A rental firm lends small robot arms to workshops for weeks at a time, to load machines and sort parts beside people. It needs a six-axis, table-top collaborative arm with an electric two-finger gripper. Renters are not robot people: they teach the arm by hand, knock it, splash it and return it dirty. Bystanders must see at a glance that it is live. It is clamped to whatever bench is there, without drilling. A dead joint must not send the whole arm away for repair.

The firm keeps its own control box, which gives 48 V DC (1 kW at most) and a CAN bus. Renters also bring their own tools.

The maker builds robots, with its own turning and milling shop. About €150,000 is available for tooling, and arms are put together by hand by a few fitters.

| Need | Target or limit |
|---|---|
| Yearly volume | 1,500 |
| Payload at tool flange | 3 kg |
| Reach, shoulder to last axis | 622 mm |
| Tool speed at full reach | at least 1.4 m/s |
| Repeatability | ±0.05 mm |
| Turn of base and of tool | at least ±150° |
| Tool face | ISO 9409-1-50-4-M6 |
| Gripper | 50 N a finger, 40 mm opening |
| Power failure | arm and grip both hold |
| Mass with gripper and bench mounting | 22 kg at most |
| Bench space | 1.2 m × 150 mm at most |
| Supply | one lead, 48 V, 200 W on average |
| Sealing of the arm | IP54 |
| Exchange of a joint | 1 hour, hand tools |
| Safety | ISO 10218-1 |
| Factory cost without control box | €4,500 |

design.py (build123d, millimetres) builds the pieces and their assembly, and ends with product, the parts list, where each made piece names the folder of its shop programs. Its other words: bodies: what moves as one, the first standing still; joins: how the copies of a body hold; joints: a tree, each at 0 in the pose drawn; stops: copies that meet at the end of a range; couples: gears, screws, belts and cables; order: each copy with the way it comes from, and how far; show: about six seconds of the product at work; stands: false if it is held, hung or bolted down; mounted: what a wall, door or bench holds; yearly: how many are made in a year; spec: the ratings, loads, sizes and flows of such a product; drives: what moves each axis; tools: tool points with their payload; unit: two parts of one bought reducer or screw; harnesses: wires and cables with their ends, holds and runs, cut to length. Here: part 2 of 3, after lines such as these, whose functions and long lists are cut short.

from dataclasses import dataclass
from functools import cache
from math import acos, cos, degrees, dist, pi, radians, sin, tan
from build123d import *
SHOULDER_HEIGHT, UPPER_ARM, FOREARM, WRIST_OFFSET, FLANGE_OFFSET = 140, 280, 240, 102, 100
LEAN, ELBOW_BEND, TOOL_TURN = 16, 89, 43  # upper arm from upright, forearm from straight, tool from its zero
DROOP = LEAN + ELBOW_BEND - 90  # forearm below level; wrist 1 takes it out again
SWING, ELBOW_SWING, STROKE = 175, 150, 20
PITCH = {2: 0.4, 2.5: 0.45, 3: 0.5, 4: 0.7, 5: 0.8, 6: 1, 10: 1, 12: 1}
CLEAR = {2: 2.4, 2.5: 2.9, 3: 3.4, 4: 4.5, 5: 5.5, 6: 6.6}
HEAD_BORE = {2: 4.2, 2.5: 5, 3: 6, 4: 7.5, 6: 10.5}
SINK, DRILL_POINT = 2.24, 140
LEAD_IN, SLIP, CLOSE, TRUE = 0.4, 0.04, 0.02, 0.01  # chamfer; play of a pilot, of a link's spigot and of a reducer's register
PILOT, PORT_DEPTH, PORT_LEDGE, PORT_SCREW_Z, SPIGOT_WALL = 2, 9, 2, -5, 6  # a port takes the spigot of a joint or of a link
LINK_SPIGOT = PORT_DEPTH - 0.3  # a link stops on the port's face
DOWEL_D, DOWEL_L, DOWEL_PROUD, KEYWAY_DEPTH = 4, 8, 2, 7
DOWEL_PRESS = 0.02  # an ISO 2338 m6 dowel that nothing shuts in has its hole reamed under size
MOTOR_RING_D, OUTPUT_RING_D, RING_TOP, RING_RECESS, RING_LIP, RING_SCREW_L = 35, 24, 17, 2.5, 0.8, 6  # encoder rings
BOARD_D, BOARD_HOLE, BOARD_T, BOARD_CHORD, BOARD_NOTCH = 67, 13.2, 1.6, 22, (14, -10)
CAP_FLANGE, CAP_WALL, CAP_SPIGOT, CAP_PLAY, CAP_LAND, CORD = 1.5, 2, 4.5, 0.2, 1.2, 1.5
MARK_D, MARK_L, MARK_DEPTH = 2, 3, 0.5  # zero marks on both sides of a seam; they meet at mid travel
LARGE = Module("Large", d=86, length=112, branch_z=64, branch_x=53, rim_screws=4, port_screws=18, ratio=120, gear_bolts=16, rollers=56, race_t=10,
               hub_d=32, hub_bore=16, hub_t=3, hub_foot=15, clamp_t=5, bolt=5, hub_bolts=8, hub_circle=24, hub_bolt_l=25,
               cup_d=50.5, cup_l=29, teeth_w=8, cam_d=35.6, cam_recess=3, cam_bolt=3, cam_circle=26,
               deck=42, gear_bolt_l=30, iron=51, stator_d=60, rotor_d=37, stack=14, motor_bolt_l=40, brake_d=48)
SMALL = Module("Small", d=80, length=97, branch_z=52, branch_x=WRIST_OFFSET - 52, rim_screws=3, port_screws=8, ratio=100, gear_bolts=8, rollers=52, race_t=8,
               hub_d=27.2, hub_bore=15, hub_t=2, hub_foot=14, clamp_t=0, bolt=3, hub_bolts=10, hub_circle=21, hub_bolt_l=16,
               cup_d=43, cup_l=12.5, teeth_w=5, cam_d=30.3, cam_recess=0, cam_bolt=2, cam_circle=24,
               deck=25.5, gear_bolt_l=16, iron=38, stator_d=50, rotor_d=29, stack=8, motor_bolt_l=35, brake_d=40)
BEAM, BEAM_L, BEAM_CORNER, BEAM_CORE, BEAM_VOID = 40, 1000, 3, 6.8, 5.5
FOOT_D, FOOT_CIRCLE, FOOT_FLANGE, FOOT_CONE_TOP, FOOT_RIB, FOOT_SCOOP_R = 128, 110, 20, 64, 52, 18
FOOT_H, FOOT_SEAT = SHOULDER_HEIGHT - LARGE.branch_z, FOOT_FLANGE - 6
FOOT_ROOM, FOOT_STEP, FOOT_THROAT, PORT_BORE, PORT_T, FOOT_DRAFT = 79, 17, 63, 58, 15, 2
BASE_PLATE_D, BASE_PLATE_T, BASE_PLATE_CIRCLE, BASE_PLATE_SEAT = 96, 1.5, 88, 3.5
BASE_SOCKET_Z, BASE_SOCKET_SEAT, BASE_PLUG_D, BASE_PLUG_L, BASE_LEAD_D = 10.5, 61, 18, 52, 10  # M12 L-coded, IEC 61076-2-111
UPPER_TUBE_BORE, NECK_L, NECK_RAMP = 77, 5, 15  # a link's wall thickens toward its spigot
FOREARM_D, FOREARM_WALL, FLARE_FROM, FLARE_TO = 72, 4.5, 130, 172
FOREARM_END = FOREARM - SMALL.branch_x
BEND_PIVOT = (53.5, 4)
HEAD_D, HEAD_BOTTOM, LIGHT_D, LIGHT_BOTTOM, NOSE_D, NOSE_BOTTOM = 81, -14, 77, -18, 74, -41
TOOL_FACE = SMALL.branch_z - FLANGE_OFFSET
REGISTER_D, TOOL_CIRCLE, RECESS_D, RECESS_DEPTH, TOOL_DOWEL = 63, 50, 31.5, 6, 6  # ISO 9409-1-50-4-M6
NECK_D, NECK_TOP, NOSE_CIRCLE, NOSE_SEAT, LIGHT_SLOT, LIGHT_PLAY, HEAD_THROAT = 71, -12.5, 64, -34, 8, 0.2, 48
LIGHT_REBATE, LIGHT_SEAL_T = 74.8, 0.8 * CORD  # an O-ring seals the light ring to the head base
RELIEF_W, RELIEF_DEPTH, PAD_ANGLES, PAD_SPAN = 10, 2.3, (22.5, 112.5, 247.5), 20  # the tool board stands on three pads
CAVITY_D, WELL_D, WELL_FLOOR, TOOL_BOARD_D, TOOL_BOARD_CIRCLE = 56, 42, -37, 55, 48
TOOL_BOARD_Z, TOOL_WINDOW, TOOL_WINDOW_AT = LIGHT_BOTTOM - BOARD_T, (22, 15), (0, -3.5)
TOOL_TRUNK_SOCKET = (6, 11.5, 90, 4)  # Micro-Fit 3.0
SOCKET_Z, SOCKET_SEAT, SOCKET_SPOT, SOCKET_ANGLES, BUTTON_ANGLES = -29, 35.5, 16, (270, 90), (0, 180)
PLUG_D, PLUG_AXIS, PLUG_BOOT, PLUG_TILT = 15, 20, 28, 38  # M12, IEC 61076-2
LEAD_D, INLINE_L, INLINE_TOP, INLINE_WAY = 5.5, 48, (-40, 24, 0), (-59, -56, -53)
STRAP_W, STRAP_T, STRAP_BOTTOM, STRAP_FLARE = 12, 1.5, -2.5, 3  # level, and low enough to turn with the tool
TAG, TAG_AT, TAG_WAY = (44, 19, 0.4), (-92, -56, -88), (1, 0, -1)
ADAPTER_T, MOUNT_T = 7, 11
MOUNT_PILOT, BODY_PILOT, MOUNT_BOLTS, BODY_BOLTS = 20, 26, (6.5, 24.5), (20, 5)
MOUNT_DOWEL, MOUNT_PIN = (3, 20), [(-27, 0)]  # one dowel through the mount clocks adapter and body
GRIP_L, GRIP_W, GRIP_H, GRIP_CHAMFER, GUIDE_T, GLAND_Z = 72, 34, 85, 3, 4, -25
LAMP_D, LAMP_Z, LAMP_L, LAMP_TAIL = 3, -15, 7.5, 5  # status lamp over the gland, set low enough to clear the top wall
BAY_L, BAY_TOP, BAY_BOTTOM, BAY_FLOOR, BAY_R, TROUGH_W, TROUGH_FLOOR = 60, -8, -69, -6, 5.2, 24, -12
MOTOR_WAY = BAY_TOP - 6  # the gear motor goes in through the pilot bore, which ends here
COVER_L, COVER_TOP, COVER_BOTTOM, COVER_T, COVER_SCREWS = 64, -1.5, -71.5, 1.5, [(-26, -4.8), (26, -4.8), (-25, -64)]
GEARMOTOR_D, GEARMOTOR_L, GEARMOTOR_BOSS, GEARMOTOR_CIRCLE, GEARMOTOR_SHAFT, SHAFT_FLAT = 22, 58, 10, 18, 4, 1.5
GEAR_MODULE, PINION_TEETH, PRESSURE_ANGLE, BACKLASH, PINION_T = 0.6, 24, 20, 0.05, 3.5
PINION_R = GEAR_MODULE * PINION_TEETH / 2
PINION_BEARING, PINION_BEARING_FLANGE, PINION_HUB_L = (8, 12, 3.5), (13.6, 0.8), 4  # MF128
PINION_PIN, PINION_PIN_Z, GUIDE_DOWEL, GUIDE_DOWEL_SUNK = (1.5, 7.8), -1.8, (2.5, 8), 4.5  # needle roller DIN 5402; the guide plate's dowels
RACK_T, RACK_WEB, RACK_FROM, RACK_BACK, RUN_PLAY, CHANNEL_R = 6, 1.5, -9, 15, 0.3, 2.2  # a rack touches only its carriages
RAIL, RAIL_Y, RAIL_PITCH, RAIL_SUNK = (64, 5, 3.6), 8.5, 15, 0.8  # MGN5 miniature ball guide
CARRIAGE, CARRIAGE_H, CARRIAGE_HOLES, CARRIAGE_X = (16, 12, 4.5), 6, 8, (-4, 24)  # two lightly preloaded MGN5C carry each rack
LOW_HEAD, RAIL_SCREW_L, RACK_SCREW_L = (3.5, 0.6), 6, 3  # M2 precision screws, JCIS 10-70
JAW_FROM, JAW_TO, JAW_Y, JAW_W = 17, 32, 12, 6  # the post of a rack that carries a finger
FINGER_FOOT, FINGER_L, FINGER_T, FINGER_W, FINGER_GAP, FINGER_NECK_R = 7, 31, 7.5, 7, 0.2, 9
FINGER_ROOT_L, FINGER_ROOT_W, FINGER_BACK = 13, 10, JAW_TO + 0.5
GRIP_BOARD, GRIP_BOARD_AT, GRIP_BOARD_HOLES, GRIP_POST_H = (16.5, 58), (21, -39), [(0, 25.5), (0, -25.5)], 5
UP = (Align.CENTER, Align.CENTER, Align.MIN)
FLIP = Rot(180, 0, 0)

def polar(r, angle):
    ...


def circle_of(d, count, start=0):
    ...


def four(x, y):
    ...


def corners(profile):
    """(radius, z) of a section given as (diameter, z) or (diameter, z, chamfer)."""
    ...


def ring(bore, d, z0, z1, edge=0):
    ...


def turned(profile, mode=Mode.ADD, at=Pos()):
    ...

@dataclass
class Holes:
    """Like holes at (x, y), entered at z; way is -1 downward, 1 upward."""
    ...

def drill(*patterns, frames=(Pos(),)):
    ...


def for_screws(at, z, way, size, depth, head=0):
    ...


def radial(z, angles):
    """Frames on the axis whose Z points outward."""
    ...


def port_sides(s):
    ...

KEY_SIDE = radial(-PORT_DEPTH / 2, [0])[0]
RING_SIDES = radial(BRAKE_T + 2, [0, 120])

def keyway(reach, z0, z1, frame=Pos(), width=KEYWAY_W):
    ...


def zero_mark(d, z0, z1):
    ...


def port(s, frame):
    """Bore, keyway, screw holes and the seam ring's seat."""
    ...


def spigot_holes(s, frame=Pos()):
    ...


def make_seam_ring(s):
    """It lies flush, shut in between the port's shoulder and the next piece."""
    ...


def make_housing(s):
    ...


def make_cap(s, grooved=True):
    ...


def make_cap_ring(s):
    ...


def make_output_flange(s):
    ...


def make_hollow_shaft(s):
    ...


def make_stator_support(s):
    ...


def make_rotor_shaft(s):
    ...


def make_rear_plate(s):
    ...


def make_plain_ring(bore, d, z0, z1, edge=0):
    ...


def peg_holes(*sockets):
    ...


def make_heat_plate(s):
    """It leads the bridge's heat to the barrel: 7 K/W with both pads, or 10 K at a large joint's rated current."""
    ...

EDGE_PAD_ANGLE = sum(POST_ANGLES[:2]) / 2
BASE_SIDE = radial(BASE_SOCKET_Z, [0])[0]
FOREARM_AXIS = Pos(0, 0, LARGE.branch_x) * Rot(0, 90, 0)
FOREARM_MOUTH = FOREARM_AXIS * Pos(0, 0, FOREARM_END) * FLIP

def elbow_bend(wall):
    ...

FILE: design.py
@cache
def forearm_skin(stock=0):
    r, flare, end = FOREARM_D / 2, SMALL.branch_d / 2, FOREARM_END + stock
    with BuildPart() as skin:
        add(elbow_bend(0))
        turned(ring(0, LARGE.branch_d, -stock, BEND_PIVOT[1]))
        with BuildSketch(Plane(FOREARM_AXIS * Plane.XZ.location)):
            with BuildLine():
                Polyline((r, FLARE_FROM), (r, BEND_PIVOT[0]), (0, BEND_PIVOT[0]), (0, end), (flare, end), (flare, FLARE_TO))
                Spline((r, FLARE_FROM), (flare, FLARE_TO), tangents=[(0, 1), (0, 1)])
            make_face()
        revolve(axis=FOREARM_AXIS.z_axis)
        turned(ring(0, SMALL.spigot + 2 * stock, -LINK_SPIGOT - stock, NECK_L, 0 if stock else LEAD_IN), at=FOREARM_MOUTH * Rot(0, 0, 180))
    return skin.part


@cache
def forearm_room(past=1):
    """The cored hollow, which runs on past both mouths"""
    bore, flare, neck = FOREARM_D - 2 * FOREARM_WALL, SMALL.bore - 2, FOREARM_END - NECK_L
    with BuildPart() as room:
        add(elbow_bend(FOREARM_WALL))
        split(bisect_by=Plane.XY.offset(PORT_T), keep=Keep.TOP)
        turned(ring(0, PORT_BORE, -past, PORT_T + 5))
        turned([(0, BEND_PIVOT[0]), (bore, BEND_PIVOT[0]), (bore, FLARE_FROM + 5), (flare, FLARE_TO - 10), (flare, neck - NECK_RAMP),
                (SMALL.spigot_bore, neck), (SMALL.spigot_bore, FOREARM_END + LINK_SPIGOT + past), (0, FOREARM_END + LINK_SPIGOT + past)], at=FOREARM_AXIS)
    return room.part


def make_forearm():
    with BuildPart() as forearm:
        add(forearm_skin())
        add(forearm_room(), mode=Mode.SUBTRACT)
        port(LARGE, FLIP)
        spigot_holes(SMALL, FOREARM_MOUTH)
    return forearm.part


# ================================================================ tool head
HEAD_PORT, HEAD_KEYWAY = Rot(0, 0, 90 / SMALL.port_screws), SMALL.bore / 2 + DOWEL_PROUD - 0.2
NOSE_BOLTS, TOOL_BOLTS, TOOL_PIN = circle_of(NOSE_CIRCLE, 8, 22.5), circle_of(TOOL_CIRCLE, 4, 45), [(TOOL_CIRCLE / 2, 0)]
HEAD_HOLES = for_screws(NOSE_BOLTS, -PORT_DEPTH, -1, 3, -PORT_DEPTH - NECK_TOP)
SIDE_FRAMES = radial(SOCKET_Z, (*SOCKET_ANGLES, *BUTTON_ANGLES))
SIDE_HOLE = Holes([(0, 0)], SOCKET_SEAT + 2, -1, 12, (NOSE_D - WELL_D) / 2 + 2, tap=True, head=(SOCKET_SPOT, 2))


def head_base_profile():
    return [(HEAD_THROAT, NECK_TOP, 1), (NECK_D, NECK_TOP), (NECK_D, HEAD_BOTTOM, LEAD_IN), (HEAD_D, HEAD_BOTTOM, 1), (HEAD_D, 0, LEAD_IN),
            (SMALL.bore, 0, LEAD_IN), (SMALL.bore, -PORT_DEPTH), (HEAD_THROAT, -PORT_DEPTH, 1)]


def make_head_base():
    with BuildPart() as base:
        turned(head_base_profile())
        keyway(HEAD_KEYWAY, -KEYWAY_DEPTH, 1, HEAD_PORT)
        zero_mark(HEAD_D, -MARK_L, 1)
        drill(HEAD_HOLES)
    return base.part


def make_light_ring():
    top, rebate = HEAD_BOTTOM - LIGHT_PLAY, HEAD_BOTTOM - LIGHT_SEAL_T
    with BuildPart() as lens:
        turned([(NECK_D + 0.3, LIGHT_BOTTOM), (LIGHT_D - 1, LIGHT_BOTTOM, 0.5), (LIGHT_D - 0.05, rebate - 0.3), (LIGHT_D, top),
                (LIGHT_REBATE, top), (LIGHT_REBATE, rebate), (NECK_D + 0.2, rebate)])
    return lens.part


def tool_flange_profile():
    return [(0, TOOL_FACE + RECESS_DEPTH), (RECESS_D, TOOL_FACE + RECESS_DEPTH), (RECESS_D, TOOL_FACE, 0.5), (REGISTER_D - 0.02, TOOL_FACE, 0.5), (REGISTER_D - 0.02, NOSE_BOTTOM),
            (NOSE_D, NOSE_BOTTOM, 0.6), (NOSE_D, LIGHT_BOTTOM), (NECK_D - SLIP, LIGHT_BOTTOM), (NECK_D - SLIP, NECK_TOP, 0.5), (CAVITY_D, NECK_TOP, LEAD_IN),
            (CAVITY_D, TOOL_BOARD_Z), (WELL_D, TOOL_BOARD_Z, LEAD_IN), (WELL_D, WELL_FLOOR), (0, WELL_FLOOR)]


def tool_flange_holes():
    return {"screws": for_screws(NOSE_BOLTS, TOOL_FACE, 1, 3, NECK_TOP - TOOL_FACE, NOSE_SEAT - TOOL_FACE),
            "tool": Holes(TOOL_BOLTS, TOOL_FACE, 1, 6, 11, through=False, tap=True),
            "pin": Holes(TOOL_PIN, TOOL_FACE, 1, TOOL_DOWEL, 6, through=False, ream=True),
            "board": Holes([polar(TOOL_BOARD_CIRCLE / 2, angle) for angle in PAD_ANGLES], TOOL_BOARD_Z, -1, 2.5, 5.5, through=False, tap=True)}


RELIEF_R = (CAVITY_D - RELIEF_W) / 2 - 0.1
RELIEF_SPANS = [(a + PAD_SPAN, b - PAD_SPAN) for a, b in zip(PAD_ANGLES, (*PAD_ANGLES[1:], PAD_ANGLES[0] + 360))]


def make_tool_flange():
    with BuildPart() as flange:
        turned(tool_flange_profile(), at=Rot(0, 0, 90))
        with BuildSketch(Plane.XY.offset(LIGHT_BOTTOM + 0.5)):  # a window for each lamp
            with PolarLocations(NOSE_CIRCLE / 2, 8):
                Rectangle(14, LIGHT_SLOT)
        extrude(amount=NECK_TOP - LIGHT_BOTTOM, mode=Mode.SUBTRACT)
        with BuildSketch(Plane.XY.offset(TOOL_BOARD_Z - RELIEF_DEPTH)):  # the ledge is cut away between the board's pads
            for start, end in RELIEF_SPANS:
                SlotArc(Edge.make_circle(RELIEF_R, start_angle=start, end_angle=end), RELIEF_W)
        extrude(amount=RELIEF_DEPTH + 1, mode=Mode.SUBTRACT)
        drill(*tool_flange_holes().values())
        drill(SIDE_HOLE, frames=SIDE_FRAMES)
    return flange.part


def make_tool_board():
    with BuildPart() as board:
        with BuildSketch():
            Circle(TOOL_BOARD_D / 2)
            with Locations(TOOL_WINDOW_AT):
                RectangleRounded(*TOOL_WINDOW, 3, mode=Mode.SUBTRACT)
            with Locations(*tool_flange_holes()["board"].at):
                Circle(2.7 / 2, mode=Mode.SUBTRACT)
            peg_holes(TOOL_TRUNK_SOCKET)
        extrude(amount=BOARD_T)
    return board.part


def make_socket():
    with BuildPart() as socket:
        turned([(0, -12), (12, -12, 0.5), (12, 0), (PLUG_D, 0), (PLUG_D, 2), (12, 2), (12, 10, 0.5), (9, 10), (9, 4), (0, 4)])
    return socket.part


def make_socket_cap():
    with BuildPart() as cap:
        turned([(12, 3), (PLUG_D, 3, 0.5), (PLUG_D, 11.5, 0.8), (0, 11.5), (0, 10), (12, 10)])
    return cap.part


def make_button():
    with BuildPart() as button:
        turned([(0, -14), (12, -14, 0.5), (12, 0), (14, 0), (14, 2, 0.8), (10, 2), (10, 1), (9, 1), (9, 2.5, 0.4), (0, 2.5)])
    return button.part


def make_angled_plug(lead):
    with BuildPart() as plug:
        turned([(12, 3), (PLUG_D, 3, 0.5), (PLUG_D, 12, 0.5), (PLUG_D - 2, 12), (PLUG_D - 1, PLUG_AXIS + 7, 2), (0, PLUG_AXIS + 7), (0, 10), (12, 10)], at=Rot(0, 0, 180))
        turned([(0, 0), (PLUG_D - 3, 0), (PLUG_D - 3, 14), (lead + 3, 20), (lead + 2, PLUG_BOOT), (0, PLUG_BOOT)], at=Pos(0, 0, PLUG_AXIS) * Rot(0, 90, 0))
    return plug.part


def make_inline_plug():
    with BuildPart() as plug:
        turned([(0, 0), (10, 0), (10, 9), (PLUG_D - 1, 9, 0.5), (PLUG_D - 1, 22), (PLUG_D - 3, 27), (PLUG_D - 3, 36), (LEAD_D + 4, 38), (LEAD_D + 2, INLINE_L), (0, INLINE_L)])
    return plug.part


def make_inline_nut():
    with BuildPart() as nut:
        turned([(10, -9), (PLUG_D, -9, 0.8), (PLUG_D, -1.5, 0.5), (12, -1.5), (12, 1.5), (PLUG_D, 1.5, 0.5), (PLUG_D, 9, 0.8), (10, 9)])
    return nut.part


INLINE = Plane(INLINE_TOP, z_dir=INLINE_WAY).location


def strap_section(inside, outside):
    """It grips the tool head and stands clear of the housing above, so that the last axis keeps its travel."""
    face = [(HEAD_D, STRAP_BOTTOM), (HEAD_D, 0), (HEAD_D + STRAP_FLARE, STRAP_BOTTOM + STRAP_W)]
    return [(d + 2 * inside, z) for d, z in face] + [(d + 2 * outside, z) for d, z in face[::-1]]


def make_strap():
    with BuildPart() as strap:
        turned(strap_section(0, STRAP_T))
        with BuildSketch(Plane.XZ.rotated((0, 0, 215))):  # the lapped end
            Polygon(*corners(strap_section(STRAP_T / 2, 2 * STRAP_T)), align=None)
        revolve(axis=Axis.Z, revolution_arc=75)
        turned(ring(0, LEAD_D + 6, 0, 8), at=INLINE)  # the eye round the coupling's boot
        turned([(0, -2), (LEAD_D + 1.6, -2), (LEAD_D + 4, 10), (0, 10)], Mode.SUBTRACT, INLINE)
        Cylinder(HEAD_D / 2, 4 * STRAP_W, mode=Mode.SUBTRACT)
    return strap.part


def make_tag():
    length, width, thickness = TAG
    with BuildPart() as tag:
        with BuildSketch(Plane.XZ):
            with Locations((LEAD_D + length / 2, 0)):
                RectangleRounded(length, width, 2)
            Rectangle(2 * LEAD_D, 6, align=(Align.MIN, Align.CENTER))
        extrude(amount=thickness / 2, both=True)
        Cylinder(LEAD_D / 2 + thickness, 6)
        Cylinder(LEAD_D / 2, width, mode=Mode.SUBTRACT)
    return tag.part


# ================================================================ gripper
def adapter_plate_profile():
    return [(MOUNT_PILOT, -ADAPTER_T, 0.5), (REGISTER_D, -ADAPTER_T, 0.6), (REGISTER_D, 0, 0.6), (RECESS_D - SLIP, 0), (RECESS_D - SLIP, 3, 0.5), (MOUNT_PILOT, 3, 0.5)]


def adapter_plate_holes():
    return [for_screws(TOOL_BOLTS, -ADAPTER_T, 1, 6, ADAPTER_T), Holes(TOOL_PIN, -ADAPTER_T, 1, TOOL_DOWEL, ADAPTER_T, ream=True),
            Holes(four(*MOUNT_BOLTS), -ADAPTER_T, 1, 4, ADAPTER_T, tap=True), Holes(MOUNT_PIN, -ADAPTER_T, 1, MOUNT_DOWEL[0] + CLOSE, ADAPTER_T, ream=True)]


def make_adapter_plate():
    with BuildPart() as adapter:
        turned(adapter_plate_profile())
        drill(*adapter_plate_holes())
    return adapter.part


def gripper_mount_profile():
    upper, lower = MOUNT_PILOT - SLIP, BODY_PILOT - CLOSE
    return [(12, -PILOT, LEAD_IN), (lower, -PILOT, LEAD_IN), (lower, 0), (REGISTER_D, 0, 0.6), (REGISTER_D, MOUNT_T, 0.6), (upper, MOUNT_T), (upper, MOUNT_T + PILOT, LEAD_IN), (12, MOUNT_T + PILOT, LEAD_IN)]


def gripper_mount_holes():
    return [for_screws(four(*MOUNT_BOLTS), 0, 1, 4, MOUNT_T, 5), for_screws(four(*BODY_BOLTS), MOUNT_T, -1, 3, MOUNT_T, 5),
            Holes(TOOL_BOLTS, MOUNT_T, -1, HEAD_BORE[6], 6.5, through=False), Holes(MOUNT_PIN, MOUNT_T, -1, MOUNT_DOWEL[0], MOUNT_T, ream=True)]


def make_gripper_mount():
    with BuildPart() as mount:
        turned(gripper_mount_profile())
        drill(*gripper_mount_holes())
    return mount.part


BACK = Plane((0, 0, 0), x_dir=(-1, 0, 0), z_dir=(0, 1, 0)).location  # the cover's side of the gripper
GLAND_SIDE, LAMP_SIDE = [radial(z, [180])[0] for z in (GLAND_Z, LAMP_Z)]
RACK_TOP, RACK_TIP, RACK_EDGE = RUN_PLAY + RACK_T, PINION_R - GEAR_MODULE, RAIL_Y - CARRIAGE[1] / 2
RAIL_SEAT = RACK_TOP + CARRIAGE_H - GRIP_H
CHANNEL_TOP = RAIL_SEAT - RAIL_SUNK
GUIDE_SCREWS, GUIDE_PINS = [(x, 0) for x in (-31, -16, 16, 31)], [(-23.5, 0), (23.5, 0)]
JAW_SCREWS = [(JAW_FROM + 3, JAW_Y), (JAW_TO - 3, JAW_Y)]
RAIL_HOLES = Holes([((k - 1.5) * RAIL_PITCH, 0) for k in range(4)], -RAIL[2], 1, CLEAR[2], RAIL[2], head=(LOW_HEAD[0] + 0.1, 0.8))
CARRIAGE_THREADS = Holes([(0, side * CARRIAGE_HOLES / 2) for side in (-1, 1)], -CARRIAGE_H, 1, 2, 2, tap=True)


def gripper_outline():
    with BuildSketch() as outline:
        Rectangle(GRIP_L, GRIP_W)
        chamfer(outline.vertices(), GRIP_CHAMFER)
    return outline.sketch


def window(x0, x1, y0, y1, r):
    with BuildSketch() as shape:
        with Locations(((x0 + x1) / 2, (y0 + y1) / 2)):
            RectangleRounded(x1 - x0, y1 - y0, r)
    return shape.sketch


def cover_outline(play=0):
    return window(-COVER_L / 2 + play, COVER_L / 2 - play, COVER_BOTTOM + play, COVER_TOP - play, BAY_R - play)


def gripper_bays():
    """Cover's rebate, motor and board bay, motor trough: outline and floor"""
    x, z = COVER_SCREWS[2]
    with BuildSketch() as bay:
        Polygon((BAY_L / 2, BAY_BOTTOM), (BAY_L / 2, BAY_TOP), (-BAY_L / 2, BAY_TOP), (-BAY_L / 2, z + 6), (x + 6, z + 6), (x + 6, BAY_BOTTOM), align=None)
        fillet(bay.vertices(), BAY_R)
        mirror(about=Plane.YZ, mode=Mode.REPLACE)
    return [(cover_outline(), GRIP_W / 2 - COVER_T), (bay.sketch, BAY_FLOOR), (window(-TROUGH_W / 2, TROUGH_W / 2, BAY_BOTTOM, BAY_TOP, BAY_R), TROUGH_FLOOR)]


def gripper_channels():
    """A way for each rack, the pinion's room between them, and a seat for each rail: outline and floor"""
    end, half = JAW_TO + CHANNEL_R, (RAIL[1] + SLIP) / 2
    way, seat = window(-end, end, RACK_EDGE - RUN_PLAY, RACK_BACK + RUN_PLAY, CHANNEL_R), window(-end, end, RAIL_Y - half, RAIL_Y + half, CHANNEL_R)
    room = window(-TROUGH_W / 2, TROUGH_W / 2, -RAIL_Y, RAIL_Y, CHANNEL_R)
    return [(way, CHANNEL_TOP), (Rot(0, 0, 180) * way, CHANNEL_TOP), (room, CHANNEL_TOP), (seat, RAIL_SEAT), (Rot(0, 0, 180) * seat, RAIL_SEAT)]


def gripper_body_holes():
    x, z = GRIP_BOARD_AT
    return {"top": [Holes(four(*BODY_BOLTS), 0, -1, 3, -BAY_TOP, tap=True), Holes(MOUNT_PIN, 0, -1, MOUNT_DOWEL[0] + CLOSE, 5, through=False, ream=True)],
            "bottom": [for_screws(circle_of(GEARMOTOR_CIRCLE, 2), CHANNEL_TOP, 1, 2, BAY_BOTTOM - CHANNEL_TOP), Holes([(0, 0)], CHANNEL_TOP, 1, GEARMOTOR_BOSS, BAY_BOTTOM - CHANNEL_TOP, ream=True),
                       Holes(GUIDE_SCREWS, -GRIP_H, 1, 2, 6, through=False, tap=True), Holes(GUIDE_PINS, -GRIP_H, 1, GUIDE_DOWEL[0] - DOWEL_PRESS, GUIDE_DOWEL_SUNK, through=False, ream=True),
                       Holes([(u, side * RAIL_Y) for side in (1, -1) for u, _ in RAIL_HOLES.at], RAIL_SEAT, 1, 2, 4.2, through=False, tap=True)],
            "back": [Holes([(-u, v) for u, v in COVER_SCREWS], GRIP_W / 2 - COVER_T, -1, 2, 5.5, through=False, tap=True),
                     Holes([(u - x, v + z) for u, v in GRIP_BOARD_HOLES], BAY_FLOOR, -1, 2.5, 5, through=False, tap=True)],
            "gland": [Holes([(0, 0)], GRIP_L / 2, -1, 10, (GRIP_L - BAY_L) / 2, tap=True)],
            "lamp": [Holes([(0, 0)], GRIP_L / 2, -1, LAMP_D + 0.1, (GRIP_L - BAY_L) / 2 + 0.5)]}


def make_gripper_body():
    holes = gripper_body_holes()
    with BuildPart() as body:
        extrude(gripper_outline(), amount=-GRIP_H)
        for outline, floor in gripper_bays():
            extrude(BACK * Pos(0, 0, floor) * outline, amount=GRIP_W, dir=(0, 1, 0), mode=Mode.SUBTRACT)
        for outline, floor in gripper_channels():
            extrude(Pos(0, 0, floor) * outline, amount=-3 * RACK_T, mode=Mode.SUBTRACT)
        turned([(0, MOTOR_WAY), (BODY_PILOT, MOTOR_WAY), (BODY_PILOT, -LEAD_IN), (BODY_PILOT + 2 * LEAD_IN, 0), (0, 0)], Mode.SUBTRACT)
        drill(*holes["top"], *holes["bottom"])
        drill(*holes["back"], frames=[BACK])
        drill(*holes["gland"], frames=[GLAND_SIDE])
        drill(*holes["lamp"], frames=[LAMP_SIDE])
    return body.part


COVER_HOLES = Holes([(-x, z) for x, z in COVER_SCREWS], COVER_T, -1, CLEAR[2], COVER_T, sink=SINK * 2)
GUIDE_HOLES = Holes(GUIDE_SCREWS, 0, 1, CLEAR[2], GUIDE_T, sink=SINK * 2)
GUIDE_SEATS = [Holes([(0, 0)], GUIDE_T, -1, PINION_BEARING[1] - TRUE, GUIDE_T, ream=True, head=(PINION_BEARING_FLANGE[0] + 0.4, PINION_BEARING_FLANGE[1])),
               Holes(GUIDE_PINS, GUIDE_T, -1, GUIDE_DOWEL[0] + CLOSE, GUIDE_T, ream=True)]
RACK_HOLES = Holes(JAW_SCREWS, -GUIDE_T - FINGER_GAP, 1, 3, GUIDE_T + FINGER_GAP + RUN_PLAY + RACK_T, tap=True)
RACK_SCREWS = [for_screws([(x, RAIL_Y - CARRIAGE_HOLES / 2) for x in CARRIAGE_X], RACK_TOP - RACK_WEB, 1, 2, RACK_WEB),
               Holes([(x, RAIL_Y + CARRIAGE_HOLES / 2) for x in CARRIAGE_X], RACK_HOLES.z, 1, CLEAR[2], RACK_HOLES.depth, head=(LOW_HEAD[0] + 0.1, RACK_HOLES.depth - RACK_WEB))]
FINGER_HOLES = for_screws(JAW_SCREWS, -FINGER_FOOT, 1, 3, FINGER_FOOT)


def make_gripper_cover():
    with BuildPart() as cover:
        extrude(cover_outline(0.2), amount=COVER_T)
        drill(COVER_HOLES)
    return cover.part


def guide_slots():
    slot = window(JAW_FROM - STROKE - 0.5, JAW_TO, JAW_Y - JAW_W / 2 - 0.2, JAW_Y + JAW_W / 2 + 0.2, CHANNEL_R)
    return [slot, Rot(0, 0, 180) * slot]


def make_guide_plate():
    with BuildPart() as plate:
        extrude(gripper_outline(), amount=GUIDE_T)
        for slot in guide_slots():
            extrude(slot, amount=GUIDE_T, mode=Mode.SUBTRACT)
        drill(GUIDE_HOLES, *GUIDE_SEATS)
    return plate.part


def jaw_post():
    return window(JAW_FROM, JAW_TO, JAW_Y - JAW_W / 2, JAW_Y + JAW_W / 2, CHANNEL_R)


TOOTH_PITCH = pi * GEAR_MODULE
RACK_GAPS = [k * TOOTH_PITCH for k in range(round(STROKE / TOOTH_PITCH) + 1)]
TEETH_FROM, TEETH_TO = RACK_GAPS[0] - TOOTH_PITCH / 2, RACK_GAPS[-1] + TOOTH_PITCH / 2


def rack_reliefs():
    """Room for the pinion beyond both ends of the teeth, under the lugs."""
    y = PINION_R + GEAR_MODULE + RUN_PLAY
    return [window(RACK_FROM - 3, TEETH_FROM, RACK_EDGE, y, CHANNEL_R), window(TEETH_TO, JAW_TO + 3, RACK_EDGE, y, CHANNEL_R)]


def rack_notch():
    """The gear cutter runs out between the two lugs that lie on the carriages."""
    return window(TEETH_FROM, TEETH_TO, 0, PINION_R + 3, CHANNEL_R)


def make_rack():
    half, slope, root = TOOTH_PITCH / 4 + BACKLASH / 2, tan(radians(PRESSURE_ANGLE)), 1.25 * GEAR_MODULE
    with BuildPart() as rack:
        with Locations((RACK_FROM, RACK_TIP, RUN_PLAY)):
            Box(JAW_TO - RACK_FROM, RACK_BACK - RACK_TIP, RACK_T, align=Align.MIN)
        for relief in rack_reliefs():
            extrude(relief, amount=RACK_TOP, mode=Mode.SUBTRACT)
        with Locations((RACK_FROM, RACK_EDGE, RACK_TOP - RACK_WEB)):
            Box(JAW_TO - RACK_FROM, RACK_BACK - RACK_EDGE, RACK_WEB, align=Align.MIN)
        extrude(Pos(0, 0, RACK_TOP) * rack_notch(), amount=-RACK_WEB - RUN_PLAY, mode=Mode.SUBTRACT)
        extrude(Pos(0, 0, RACK_HOLES.z) * jaw_post(), amount=GUIDE_T + 1)
        with BuildSketch(Plane.XY.offset(RUN_PLAY)):
            with Locations(*[(x, PINION_R) for x in RACK_GAPS]):
                Polygon((-half - slope * GEAR_MODULE, -GEAR_MODULE), (half + slope * GEAR_MODULE, -GEAR_MODULE), (half - root * slope, root), (root * slope - half, root), align=None)
        extrude(amount=RACK_T, mode=Mode.SUBTRACT)
        drill(RACK_HOLES, *RACK_SCREWS)
    return rack.part


def make_rail():
    """It hangs from its seat at z = 0."""
    length, width, height = RAIL
    with BuildPart() as rail:
        with BuildSketch(Plane.YZ):
            Rectangle(width, height, align=(Align.CENTER, Align.MAX))
            with Locations((0, 1 - height)), GridLocations(width, 0, 2, 1):  # ball tracks
                Circle(0.4, mode=Mode.SUBTRACT)
        extrude(amount=length / 2, both=True)
        drill(RAIL_HOLES)
    return rail.part


def make_carriage():
    length, width, height = CARRIAGE
    with BuildPart() as carriage:
        with Locations((0, 0, -CARRIAGE_H)):
            Box(length, width, height, align=UP)
        chamfer(carriage.edges().filter_by(Axis.Z), LEAD_IN)
        with BuildSketch(Plane.YZ):
            Rectangle(RAIL[1] + SLIP, RAIL[2] + CLOSE, align=(Align.CENTER, Align.MAX))
            with Locations((0, 1 - RAIL[2])), GridLocations(RAIL[1], 0, 2, 1):  # two rows of balls
                Circle(0.4 - TRUE / 2, mode=Mode.SUBTRACT)
        extrude(amount=length, both=True, mode=Mode.SUBTRACT)
        drill(CARRIAGE_THREADS)
    return carriage.part


def d_shaft(play=0):
    with BuildSketch() as section:
        Circle(GEARMOTOR_SHAFT / 2 + play)
        with Locations((SHAFT_FLAT + play, 0)):
            Rectangle(GEARMOTOR_SHAFT, GEARMOTOR_SHAFT, align=(Align.MIN, Align.CENTER), mode=Mode.SUBTRACT)
    return section.sketch


PINION_HUB, PINION_PIN_SIDE = PINION_BEARING[0] - TRUE, radial(PINION_PIN_Z, [90])[0]
PINION_PIN_HOLE = Holes([(0, 0)], PINION_BEARING[0] / 2, -1, PINION_PIN[0], PINION_BEARING[0], ream=True)
PINION_ON_SHAFT = Pos(0, 0, RUN_PLAY - GRIP_H - BAY_BOTTOM)


def make_pinion():
    """A flat along its whole bore and a cross pin drive it. Its hub runs in the guide plate's bearing, whose inner ring shuts the pin in."""
    base, root, tip = PINION_R * cos(radians(PRESSURE_ANGLE)), PINION_R - 1.25 * GEAR_MODULE, PINION_R + GEAR_MODULE

    def flank(r, side):
        roll, at_pitch = acos(min(base / r, 1)), radians(PRESSURE_ANGLE)
        angle = (pi * GEAR_MODULE / 2 - BACKLASH) / (2 * PINION_R) + tan(at_pitch) - at_pitch - tan(roll) + roll
        return (r * cos(angle), side * r * sin(angle))

    with BuildSketch() as tooth:
        with BuildLine():
            for side in (1, -1):
                Spline(*[flank(base + (tip - base) * k / 4, side) for k in range(5)])
            Line(flank(tip, 1), flank(tip, -1))
            Polyline(flank(base, 1), flank(root - 0.2, 1), flank(root - 0.2, -1), flank(base, -1))
        make_face()
    with BuildPart() as pinion:
        with BuildSketch():
            Circle(root)
            with PolarLocations(0, PINION_TEETH):
                add(tooth.sketch)
        extrude(amount=PINION_T)
        turned([(0, -PINION_HUB_L), (PINION_HUB, -PINION_HUB_L, 0.3), (PINION_HUB, 0), (0, 0)])
        extrude(d_shaft(), amount=PINION_T + PINION_HUB_L, both=True, mode=Mode.SUBTRACT)
        drill(PINION_PIN_HOLE, frames=[PINION_PIN_SIDE])
    return pinion.part


def finger_blade():
    """Its gripping face is flush with the root's: the two blades meet when the gripper is shut."""
    return window(STROKE, STROKE + FINGER_T, -FINGER_W / 2, FINGER_W / 2, 1)


def finger_root():
    return window(STROKE, FINGER_BACK, -FINGER_ROOT_W / 2, FINGER_ROOT_W / 2, 1)


def finger_sole():
    near, side = -FINGER_ROOT_W / 2, JAW_Y + JAW_W / 2
    with BuildSketch() as sole:
        Polygon((STROKE, near), (FINGER_BACK, near), (FINGER_BACK, side), (JAW_FROM, side), (JAW_FROM, JAW_Y - 1), (STROKE, FINGER_W), align=None)
        neck, *tips = sole.vertices().sort_by_distance((STROKE, FINGER_W))
        fillet(tips, 1)
        fillet(sole.vertices().sort_by_distance(neck)[0], FINGER_NECK_R)
    return sole.sketch


def make_finger():
    with BuildPart() as finger:
        extrude(finger_sole(), amount=-FINGER_FOOT)
        extrude(finger_root(), amount=-FINGER_ROOT_L)
        extrude(finger_blade(), amount=-FINGER_L)
        drill(FINGER_HOLES)
    return finger.part


def make_gearmotor():
    with BuildPart() as motor:
        turned([(GEARMOTOR_SHAFT + 0.1, -2), (GEARMOTOR_BOSS - SLIP, -2, 0.3), (GEARMOTOR_BOSS - SLIP, 0), (GEARMOTOR_D, 0, 0.7), (GEARMOTOR_D, GEARMOTOR_L, 1),
                (0, GEARMOTOR_L), (0, 8), (GEARMOTOR_SHAFT + 0.1, 8)])
        drill(Holes(circle_of(GEARMOTOR_CIRCLE, 2), 0, 1, 2, 5.5))
    return motor.part


def make_gearmotor_shaft():
    with BuildPart() as shaft:
        turned(ring(0, GEARMOTOR_SHAFT - CLOSE, CHANNEL_TOP - BAY_BOTTOM - 0.3, 7.95))
        extrude(d_shaft(-CLOSE / 2), amount=PINION_ON_SHAFT.position.Z - PINION_HUB_L)
        drill(PINION_PIN_HOLE, frames=[PINION_ON_SHAFT * PINION_PIN_SIDE])
    return shaft.part


def make_gripper_board():
    with BuildPart() as board:
        with BuildSketch():
            RectangleRounded(*GRIP_BOARD, 3)
            with Locations(*GRIP_BOARD_HOLES):
                Circle(2.7 / 2, mode=Mode.SUBTRACT)
        extrude(amount=BOARD_T)
    return board.part


def make_lamp():
    with BuildPart() as lamp:
        turned(ring(0, LAMP_D, 0, LAMP_L))
        fillet(lamp.edges().sort_by(Axis.Z)[-1], 1.2)
        turned(ring(0, LAMP_D + 0.8, -LAMP_TAIL, 0))
    return lamp.part


def make_gland():
    with BuildPart() as gland:
        turned([(LEAD_D, -6), (10, -6), (10, 0), (12, 0), (12, 3), (10, 4), (8, 9), (LEAD_D, 9)])
    return gland.part

# ================================================================ standard parts
@cache
def make_screw(standard, d, length):
    head = {"ISO4762": {2: 3.8, 2.5: 4.5, 3: 5.5, 4: 7, 5: 8.5, 6: 10}, "ISO7380": {2.5: 4.7, 3: 5.7}, "ISO10642": {d: SINK * d}, "ISO4026": {d: d}}[standard][d]
    crown = {"ISO4762": [(d, 0), (head, 0), (head, d, 0.1 * d), (0, d)],
             "ISO7380": [(d, 0), (head, 0), (head, 0.1 * d), (0.8 * head, 0.35 * d), (0.45 * head, 0.55 * d), (0, 0.55 * d)],
             "ISO10642": [(d, (d - head) / 2), (head, 0), (0, 0)], "ISO4026": [(d, 0), (0, 0)]}[standard]
    key = {"ISO4762": {2: 1.5, 2.5: 2, 3: 2.5, 4: 3, 5: 4, 6: 5}, "ISO4026": {2: 0.9}}.get(standard, {2: 1.3, 2.5: 1.5, 3: 2})[d]
    with BuildPart() as screw:
        turned([(0, -length), (d, -length, 0.12 * d), *crown])
        with BuildSketch(Plane.XY.offset(crown[-1][1])):
            RegularPolygon(key / 2, 6, major_radius=False)
        extrude(amount=-0.4 * d, mode=Mode.SUBTRACT)
    return screw.part


def make_low_head_screw(length):
    head, height = LOW_HEAD
    with BuildPart() as screw:
        turned([(0, -length), (2, -length, 0.2), (2, 0), (head, 0), (head, height, 0.2), (0, height)])
        with BuildSketch(Plane.XY.offset(height)):
            with PolarLocations(0, 2, angular_range=180):
                Rectangle(1.6, 0.4)
        extrude(amount=-0.5, mode=Mode.SUBTRACT)
    return screw.part


def make_o_ring(outside):
    with BuildPart() as seal:
        Torus((outside - CORD) / 2, CORD / 2)
    return seal.part


def make_dowel(d, length):
    return make_plain_ring(0, d, 0, length, d / 10)


# ================================================================ the two sizes of each joint piece
def make_large_housing():
    return make_housing(LARGE)


def make_small_housing():
    return make_housing(SMALL)


def make_large_cap():
    return make_cap(LARGE)


def make_small_cap():
    return make_cap(SMALL)


def make_large_cap_ring():
    return make_cap_ring(LARGE)


def make_small_cap_ring():
    return make_cap_ring(SMALL)


def make_large_output_flange():
    return make_output_flange(LARGE)


def make_small_output_flange():
    return make_output_flange(SMALL)


def make_large_hollow_shaft():
    return make_hollow_shaft(LARGE)


def make_small_hollow_shaft():
    return make_hollow_shaft(SMALL)


def make_large_stator_support():
    return make_stator_support(LARGE)


def make_small_stator_support():
    return make_stator_support(SMALL)


def make_large_rotor_shaft():
    return make_rotor_shaft(LARGE)


def make_small_rotor_shaft():
    return make_rotor_shaft(SMALL)


def make_large_rear_plate():
    return make_rear_plate(LARGE)


def make_small_rear_plate():
    return make_rear_plate(SMALL)


def make_large_heat_plate():
    return make_heat_plate(LARGE)


def make_small_heat_plate():
    return make_heat_plate(SMALL)


def make_large_seam_ring():
    return make_seam_ring(LARGE)


def make_small_seam_ring():
    return make_seam_ring(SMALL)


# ================================================================ frames of the chain
FOOT = Pos(0, 0, BEAM)
J1 = FOOT * Pos(0, 0, FOOT_H) * Rot(0, 0, 180)
J2 = J1 * LARGE.port * Rot(0, 0, 180 - LEAN)
J3 = J2 * Pos(UPPER_ARM, 0, 0) * Rot(0, 0, 180)
ELBOW = J3 * Rot(0, 0, 180 - ELBOW_BEND) * FLIP
J4 = ELBOW * Pos(FOREARM, 0, LARGE.branch_x - SMALL.branch_z) * Rot(0, 0, 180)
J5 = J4 * Rot(0, 0, 180 - DROOP) * SMALL.port.inverse()
J6 = J5 * Rot(0, 0, 90) * SMALL.port.inverse()
WRIST = J6 * Rot(0, 0, -90)
TOOL = WRIST * Rot(0, 0, TOOL_TURN)
ADAPTER = TOOL * Pos(0, 0, TOOL_FACE)
GRIPPER = ADAPTER * Pos(0, 0, -ADAPTER_T - MOUNT_T)
JAWS = [GRIPPER * Pos(0, 0, -GRIP_H) * Rot(0, 0, angle) for angle in (0, 180)]
RAILS = [GRIPPER * Rot(0, 0, angle) * Pos(0, RAIL_Y, RAIL_SEAT) for angle in (0, 180)]
LAMP = GRIPPER * LAMP_SIDE * Pos(0, 0, BAY_L / 2)
FINGERS = [jaw * Pos(0, 0, RACK_HOLES.z) for jaw in JAWS]
GUIDE = GRIPPER * Pos(0, 0, -GRIP_H - GUIDE_T)
PINION = GRIPPER * Pos(0, 0, BAY_BOTTOM) * PINION_ON_SHAFT
PINION_SEAT = GUIDE * Pos(0, 0, GUIDE_T - PINION_BEARING[2])
COVER = GRIPPER * BACK * Pos(0, 0, GRIP_W / 2 - COVER_T)
GRIP_DECK = GRIPPER * BACK * Pos(-GRIP_BOARD_AT[0], GRIP_BOARD_AT[1], BAY_FLOOR)
SOCKET, IO_SOCKET, *BUTTONS = [TOOL * frame * Pos(0, 0, SOCKET_SEAT) for frame in SIDE_FRAMES]
TOOL_PLUG = SOCKET * Rot(0, 0, PLUG_TILT)
INLINE_MIDDLE = WRIST * INLINE * Pos(0, 0, INLINE_L)
TAG_FRAME = WRIST * Plane(TAG_AT, x_dir=(-1, 0, -1), z_dir=TAG_WAY).location
BASE_PLATE = FOOT * Pos(0, 0, BASE_PLATE_SEAT - BASE_PLATE_T)
BASE_SOCKET = FOOT * BASE_SIDE * Pos(0, 0, BASE_SOCKET_SEAT)

AXES = ["base", "shoulder", "elbow", "wrist 1", "wrist 2", "wrist 3"]
LINKS = ["stand", "turret", "upper arm", "forearm", "first wrist link", "second wrist link", "hand"]
CASES = [J1, J2, J3, J4, J5, J6]  # each joint's housing
OUTPUTS = [FOOT * Pos(0, 0, FOOT_H), J1 * LARGE.port, ELBOW * FLIP, J5 * SMALL.port, J6 * SMALL.port, TOOL * HEAD_PORT]  # the port on its output
CASE_LINK, OUTPUT_LINK = [1, 2, 2, 3, 4, 5], [0, 1, 3, 4, 5, 6]
SIZES = [LARGE] * 3 + [SMALL] * 3
BIG, LITTLE, BIG_OUT, LITTLE_OUT = CASES[:3], CASES[3:], OUTPUTS[:3], OUTPUTS[3:]
CLAMPS = [frame * Pos(0, 0, LARGE.hub_top) for frame in BIG_OUT]
LINK_ENDS = [(J2 * LARGE.port, LARGE), (J3 * LARGE.port, LARGE), (J4 * SMALL.port, SMALL)]
PORTS = [*zip(OUTPUTS[:5], SIZES), *LINK_ENDS]  # those with radial screws and a seam ring

# Cap screws are class 12.9, the others 10.9. All are set with medium threadlocker but those that touch plastic or a board.
SCREWS = {
    **{f"{s.name} {use} screw": ("ISO4762", d, length) for s in (LARGE, SMALL) for use, d, length in [
        ("hub", s.bolt, s.hub_bolt_l), ("gear", 3, s.gear_bolt_l), ("motor", 3, s.motor_bolt_l), ("cam", s.cam_bolt, 8)]},
    "Brake screw": ("ISO4762", 2.5, 12), "Heat plate screw": ("ISO7380", 2.5, 12), "Board screw": ("ISO7380", 2.5, 6), "Cap screw": ("ISO10642", 2, 8),
    "Port screw": ("ISO10642", 3, 10), "Foot bolt": ("ISO4762", 6, 25), "Base plate screw": ("ISO7380", 3, 8), "Head screw": ("ISO4762", 3, 30),
    "Tool board screw": ("ISO7380", 2.5, 6), "Adapter screw": ("ISO4762", 6, 16), "Mount screw": ("ISO4762", 4, 12), "Body screw": ("ISO4762", 3, 12),
    "Gearmotor screw": ("ISO4762", 2, 8), "Guide screw": ("ISO10642", 2, 8), "Finger screw": ("ISO7380", 3, 12), "Cover screw": ("ISO10642", 2, 6),
    "Gripper board screw": ("ISO7380", 2.5, 5), "Plate screw": ("ISO4762", 3, 10), "Ring screw": ("ISO4026", 2, RING_SCREW_L),
}


def copies(piece, frames, *spots):
    return [frame * spot * piece for frame in frames for spot in spots or [Pos()]]


def screws(name, frames, seats):
    return copies(make_screw(*SCREWS[name]), frames, *seats)


def level(height, rise=0, frames=CASES):
    """A frame in each of the six joints, at one of the module's named heights."""
    return [frame * Pos(0, 0, getattr(s, height) + rise) for frame, s in zip(frames, SIZES)]


def dowel_places(spigots):
    return [frame * KEY_SIDE * Pos(0, 0, s.bore / 2 + DOWEL_PROUD - DOWEL_L) for frame, s in spigots]


def spots(points, z=0):
    return [Pos(x, y, z) for x, y in points]


def point(frame, x=0, y=0, z=0):
    return [round(v, 3) for v in (frame * Pos(x, y, z)).position]


def way(frame, x=0, y=0, z=1):
    return [round(v, 6) for v in ((frame * Pos(x, y, z)).position - frame.position).normalized()]


# ================================================================ which copies belong to which joint
def named(name, count=1, first=0):
    return [f"{name}-{first * count + k + 1}" for k in range(count)]


def of(j, *names):
    """The copies of these pieces in joint j; a name in small letters comes in two sizes."""
    s = SIZES[j]
    counts = {"hub screw": s.hub_bolts, "gear screw": s.gear_bolts, "motor screw": 4, "cam screw": 4, "Brake screw": 3, "Standoff": 3, "Spacer": 2, "Heat plate screw": 2,
              "Plate screw": 2, "Ring screw": 2}
    out = []
    for name in names:
        if name == "Cap screw":
            out += [f"{name}-{sum(z.rim_screws for z in SIZES[:j]) + k + 1}" for k in range(s.rim_screws)]
        else:
            out += named(f"{s.name} {name}", counts.get(name, 1), j % 3) if name.islower() else named(name, counts.get(name, 1), j)
    return out


def clamp_rings(j):
    return of(j, "Clamp ring") if SIZES[j].clamp_t else []


ON_CASE = ["housing", "lip seal", "roller bearing outer ring", "circular spline", "gear screw", "stator support", "stator", "Front bearing outer ring", "Rear bearing outer ring",
           "Wave spring", "rear plate", "Plate screw", "Motor dowel", "motor screw", "brake", "Brake screw", "Standoff", "Drive board", "Output encoder reader", "Motor encoder reader", "Board screw", "Spacer",
           "Thermal pad", "heat plate", "edge pad", "Heat plate screw", "cap seal", "cap", "cap ring", "Cap screw"]
ON_OUTPUT = ["Flange dowel", "output flange", "hollow shaft", "Cable liner", "roller bearing inner ring", "flexspline", "hub screw", "Shaft bearing inner ring",
             "Output encoder ring", "shaft sleeve", "Cable bush"]
ON_ROTOR = ["rotor shaft", "rotor", "wave generator", "cam screw", "Shaft bearing outer ring", "Front bearing inner ring", "Rear bearing inner ring", "brake disc",
            "Motor encoder ring", "Ring screw"]
JOINT_JOINS = [("hollow shaft", "output flange", "glue"), ("Flange dowel", "output flange", "press"), ("lip seal", "housing", "press"),
               ("stator", "stator support", "press"),  # shrunk into the bare support at 140 C
               ("rotor", "rotor shaft", "press"), ("Front bearing inner ring", "rotor shaft", "press"), ("Rear bearing inner ring", "rotor shaft", "press"),
               ("Front bearing outer ring", "stator support", "glue"),  # takes the wave generator's thrust both ways
               ("Motor dowel", "stator support", "press"), ("Thermal pad", "heat plate", "glue"), ("edge pad", "heat plate", "glue"),
               ("Output encoder reader", "Drive board", "solder"), ("Motor encoder reader", "Drive board", "solder")]


def port_copies(k):
    """A port's screws, and last its seam ring."""
    s, before = PORTS[k][1], sum(size.port_screws for _, size in PORTS[:k])
    return [*[f"Port screw-{before + n + 1}" for n in range(s.port_screws)], f"{s.name} seam ring-{sum(size is s for _, size in PORTS[:k + 1])}"]


def joins():
    return [*[[*of(j, a, b), how] for j in range(6) for a, b, how in JOINT_JOINS],
            *[[dowel, link, "press"] for dowel, link in zip(named("Link dowel", 3), ["Upper arm tube-1", "Upper arm tube-1", "Forearm-1"])],
            ["Light ring-1", "Tool flange-1", "glue"], ["Lamp-1", "Gripper body-1", "glue"],
            ["Pinion bearing outer ring-1", "Guide plate-1", "press"], *[[dowel, "Gripper body-1", "press"] for dowel in named("Guide dowel", 2)],
            ["Tool dowel-1", "Adapter plate-1", "press"], ["Mount dowel-1", "Gripper mount-1", "press"],
            ["Strap-1", "Head base-1", "tie"], ["Strap-1", "In-line plug-1", "tie"]]


def bodies():
    links = {link: [] for link in LINKS}
    links["stand"] += ["Foot-1"]
    links["upper arm"] += ["Upper arm tube-1", *named("Link dowel", 2)]
    links["forearm"] += ["Forearm-1", "Link dowel-3"]
    for k, link in enumerate(OUTPUT_LINK[:5] + CASE_LINK[1:4]):
        links[LINKS[link]] += port_copies(k)
    links["hand"] += [copy for name, count in [
        ("Head base", 1), ("Light ring", 1), ("Tool flange", 1), ("Head screw", 8), ("Tool board", 1), ("Tool board screw", 3), ("Tool socket", 2), ("Socket cap", 1), ("Button", 2),
        ("Adapter plate", 1), ("Tool dowel", 1), ("Adapter screw", 4), ("Gripper mount", 1), ("Mount screw", 4), ("Body screw", 4), ("Gripper body", 1), ("Gripper cover", 1),
        ("Cover screw", 3), ("Gearmotor", 1), ("Gearmotor screw", 2), ("Guide plate", 1), ("Guide screw", 4), ("Gripper standoff", 2), ("Gripper board", 1),
        ("Gripper board screw", 2), ("Gland", 1), ("Tool plug", 1), ("In-line plug", 2), ("In-line nut", 1), ("Strap", 1), ("Tag", 1),
        ("Light seal", 1), ("Mount dowel", 1), ("Rail", 2), ("Rail screw", 8), ("Lamp", 1), ("Guide dowel", 2), ("Pinion bearing outer ring", 1)] for copy in named(name, count)]
    for j in range(6):
        links[LINKS[CASE_LINK[j]]] += of(j, *ON_CASE)
        links[LINKS[OUTPUT_LINK[j]]] += of(j, *ON_OUTPUT) + clamp_rings(j)
    return {**links, **{f"{axis} rotor": of(j, *ON_ROTOR) for j, axis in enumerate(AXES)},
            "pinion": ["Pinion-1", "Gearmotor shaft-1", "Pinion pin-1", "Pinion bearing inner ring-1"],
            **{f"jaw {k + 1}": [f"Rack-{k + 1}", f"Finger-{k + 1}", *named("Finger screw", 2, k), *named("Carriage", 2, k), *named("Rack screw", 4, k)] for k in range(2)}}


# ================================================================ order of assembly
def put(names, frame=None, travel=60, side=(0, 0, 1), **more):
    return {"put": [names] if isinstance(names, str) else names, **({"from": way(frame, *side), "travel": travel} if frame else {}), **more}


def group(name, *steps):
    return {"group": name, "steps": list(steps)}


BELOW = (0, 0, -1)


def output_steps(j):
    """The output flange with its hollow shaft goes in from the seal's end."""
    frame, name, depth = OUTPUTS[j], f"{AXES[j]} output", SIZES[j].length
    return [group(name, put(of(j, "output flange")), put(of(j, "Flange dowel"), frame * KEY_SIDE, 12), put(of(j, "Cable liner"), frame, 25), put(of(j, "hollow shaft"), frame, 20)),
            put(f"@{name}", frame, depth, BELOW)]


def gear_steps(j):
    frame, depth = CASES[j], SIZES[j].length
    return [put(of(j, "housing")), put(of(j, "lip seal"), frame, 15, BELOW), put(of(j, "roller bearing outer ring", "roller bearing inner ring"), frame, depth),
            put(of(j, "circular spline", "flexspline"), frame, depth), put(of(j, "gear screw"), frame, depth)]


def motor_steps(j):
    """Everything else in a joint goes in from the cap's end. The support takes its stator, cools and has its seats bored before it meets a bearing, glue or grease.
    The heat plate is lowered clear of the barrel, and then pushed out against it."""
    frame, depth, name = CASES[j], SIZES[j].length, AXES[j]
    return [*[put(clamp, frame, depth) for clamp in clamp_rings(j)], put(of(j, "hub screw"), frame, depth),
            group(f"{name} motor", put(of(j, "wave generator")), put(of(j, "Shaft bearing outer ring", "Shaft bearing inner ring"), frame, 15), put(of(j, "rotor shaft"), frame, 15),
                  put(of(j, "cam screw"), frame, 15, BELOW),
                  group(f"{name} stator", put(of(j, "stator support")), put(of(j, "stator"), frame), put(of(j, "Motor dowel"), frame, 15, BELOW)),
                  put(f"@{name} stator", frame), put(of(j, "Front bearing outer ring", "Front bearing inner ring"), frame),
                  put(of(j, "rotor"), frame), put(of(j, "Rear bearing outer ring", "Rear bearing inner ring"), frame, 30), put(of(j, "Wave spring"), frame, 30),
                  put(of(j, "rear plate"), frame, 30), put(of(j, "Plate screw"), frame, 30), put(of(j, "brake", "brake disc"), frame, 30), put(of(j, "Brake screw"), frame, 30),
                  put(of(j, "Motor encoder ring"), frame, 20), *[put(screw, frame * side, 15) for screw, side in zip(of(j, "Ring screw"), RING_SIDES)], put(of(j, "Standoff"), frame, 30)),
            put(f"@{name} motor", frame, depth), put(of(j, "motor screw"), frame, depth), put(of(j, "Output encoder ring"), frame, 30),
            put(of(j, "shaft sleeve"), frame, depth), put(of(j, "Cable bush"), frame, 30),
            group(f"{name} drive", put(of(j, "Drive board")), put(of(j, "Output encoder reader", "Motor encoder reader"), frame, 10, BELOW)),
            put(f"@{name} drive", frame, 30), put(of(j, "Board screw"), frame, 30), put(of(j, "Spacer"), frame, 30),
            group(f"{name} heat plate", put(of(j, "heat plate")), put(of(j, "Thermal pad"), frame, 10, BELOW), put(of(j, "edge pad"), frame, 10, (*polar(1, EDGE_PAD_ANGLE), 0))),
            put(f"@{name} heat plate", path=[way(frame, *polar(-1, EDGE_PAD_ANGLE), 0), [30 * v for v in way(frame)]]), put(of(j, "Heat plate screw"), frame, 30)]


def cap_steps(j):
    frame, name = CASES[j], f"{AXES[j]} cap"
    return [group(name, put(of(j, "cap")), put(of(j, "cap seal"), frame, 10, BELOW)), put(f"@{name}", frame, 15), put(of(j, "cap ring"), frame, 15), put(of(j, "Cap screw"), frame, 15)]


def joint(j, frame, side=(0, 0, 1)):
    """A joint is built whole on the bench, and goes on or comes off as one."""
    name = f"{AXES[j]} joint"
    return [group(name, *gear_steps(j), *output_steps(j), *motor_steps(j)), put(f"@{name}", frame, 20, side)]


def link_dowel(k):
    return put(f"Link dowel-{k + 1}", LINK_ENDS[k][0] * KEY_SIDE, 12)


def port_steps(k):
    *names, band = port_copies(k)
    return [*[put(name, PORTS[k][0] * side, 12) for name, side in zip(names, port_sides(PORTS[k][1]))],
            put(band, in_place="opened")]  # stretched over the barrel beforehand, and slid over the screws


def guide_steps(k):
    """The carriages are slid aside for the two rail screws that they cover."""
    carriages, rail_screws = named("Carriage", 2, k), named("Rail screw", 4, k)
    return [put([f"Rail-{k + 1}", *carriages], TOOL, 15, BELOW), put(rail_screws[::2], TOOL, 20, BELOW),
            put(rail_screws[1::2], TOOL, 20, BELOW, aside={name: [RAIL_PITCH * v for v in way(RAILS[k], -1, 0, 0)] for name in carriages})]


def order():
    side, back = GRIPPER * GLAND_SIDE, GRIPPER * BACK
    upper, fore = LINK_ENDS[0][0], LINK_ENDS[2][0]
    return [
        put(named("Beam", 2)), put(["Slot nut-1", "Slot nut-4"], FOOT, BEAM_L / 2, (1, 0, 0)), put(["Slot nut-2", "Slot nut-3"], FOOT, BEAM_L / 2, (-1, 0, 0)),
        group("foot", put("Foot-1"), put("Base socket-1", BASE_SOCKET, 20), *joint(0, J1), *port_steps(0),
              put("Base plate-1", FOOT, 20, BELOW), put(named("Base plate screw", 4), FOOT, 20, BELOW)),
        put("@foot", FOOT, 30), *[put(named("Foot bolt", 2, k), path=[[0, 0, 40], [0, y, 0]]) for k, y in enumerate((FOOT_D, -FOOT_D))],
        put("Base plug-1", BASE_SOCKET, 20), *joint(1, J2), *port_steps(1),
        group("upper arm", put("Upper arm tube-1"), link_dowel(0), link_dowel(1)), put("@upper arm", upper, 20), *port_steps(5), *joint(2, upper), *port_steps(6),
        group("forearm", put("Forearm-1"), link_dowel(2)), put("@forearm", J3, 20, BELOW), *port_steps(2), *joint(3, fore, BELOW), *port_steps(7),
        *joint(4, J4, BELOW), *port_steps(3), *joint(5, J5, BELOW), *port_steps(4),
        group("tool head", put("Tool flange-1"), put("Tool socket-1", SOCKET, 20), put("Tool socket-2", IO_SOCKET, 20), put("Socket cap-1", IO_SOCKET, 20),
              *[put(f"Button-{k + 1}", frame, 20) for k, frame in enumerate(BUTTONS)],
              put("Tool board-1", TOOL, 20), put(named("Tool board screw", 3), TOOL, 20), put("Light ring-1", TOOL, 20), put("Light seal-1", TOOL, 20)),
        put("Head base-1", TOOL, 20, BELOW), put("@tool head", TOOL, 20, BELOW), put(named("Head screw", 8), TOOL, 50, BELOW), *[step for j in range(6) for step in cap_steps(j)],
        put("Tool dowel-1", TOOL, 15, BELOW), put("Adapter plate-1", TOOL, 15, BELOW), put(named("Adapter screw", 4), TOOL, 25, BELOW),
        group("gripper", put("Gripper body-1"), put(named("Guide dowel", 2), TOOL, 15, BELOW),
              put("Lamp-1", path=[[-10 * v for v in way(LAMP)], [40 * v for v in way(back)]]), put(["Gearmotor-1", "Gearmotor shaft-1"], TOOL, GRIP_H + 5),
              put(named("Gearmotor screw", 2), TOOL, 20, BELOW), *guide_steps(0), *guide_steps(1), put(named("Rack", 2), TOOL, 15, BELOW), put(named("Rack screw", 8), TOOL, 15, BELOW),
              put("Pinion-1", TOOL, 15, BELOW), put("Pinion pin-1", PINION * PINION_PIN_SIDE, GRIP_W),
              group("guide", put("Guide plate-1"), put(["Pinion bearing outer ring-1", "Pinion bearing inner ring-1"], TOOL, 10)), put("@guide", TOOL, 15, BELOW),
              put(named("Guide screw", 4), TOOL, 15, BELOW), put(named("Finger", 2), TOOL, 15, BELOW), put(named("Finger screw", 4), TOOL, 50, BELOW),
              put(named("Gripper standoff", 2), back, 40), put("Gripper board-1", back, 40), put(named("Gripper board screw", 2), back, 40), put("Gland-1", side, 15),
              put("Gripper cover-1", back, 15), put(named("Cover screw", 3), back, 15),
              group("mount", put("Gripper mount-1"), put("Mount dowel-1", TOOL, 25)), put("@mount", TOOL, 15), put(named("Body screw", 4), TOOL, 25)),
        put("@gripper", TOOL, 20, BELOW), put(named("Mount screw", 4), TOOL, 30, BELOW), put("Tool plug-1", SOCKET, 20), put("In-line plug-1", INLINE_MIDDLE, 30),
        put("Strap-1", in_place="wound"), put("In-line nut-1", INLINE_MIDDLE, 30), put("In-line plug-2", INLINE_MIDDLE, 30), put("Tag-1", in_place="wound")]


# ================================================================ pieces
def made(name, material, finish, **more):
    return {name: {"folder": name.lower().replace(" ", "_"), "material": material, "finish": finish, **more}}


def bought(what, grams, finish="steel", material="steel", **more):
    return {"bought": what, "grams": grams, "finish": finish, "material": material, **more}


def thread(male, d, z0, z1):
    return {"male": male, "d": d, "pitch": PITCH[d], "from": [0, 0, z0], "to": [0, 0, z1]}


def tapped(patterns, frames=(Pos(),)):
    return [{"male": False, "d": h.d, "pitch": PITCH[h.d], "from": point(frame, x, y, h.z), "to": point(frame, x, y, h.z + h.way * h.depth)}
            for h in patterns if h.tap for frame in frames for x, y in h.at]


WHITE, ORANGE, BAR, BRIGHT, BLACK = "#f1f3f6 paint", "#ee6a2c plastic", "aluminium 6061-T6", "aluminium", "black anodised"
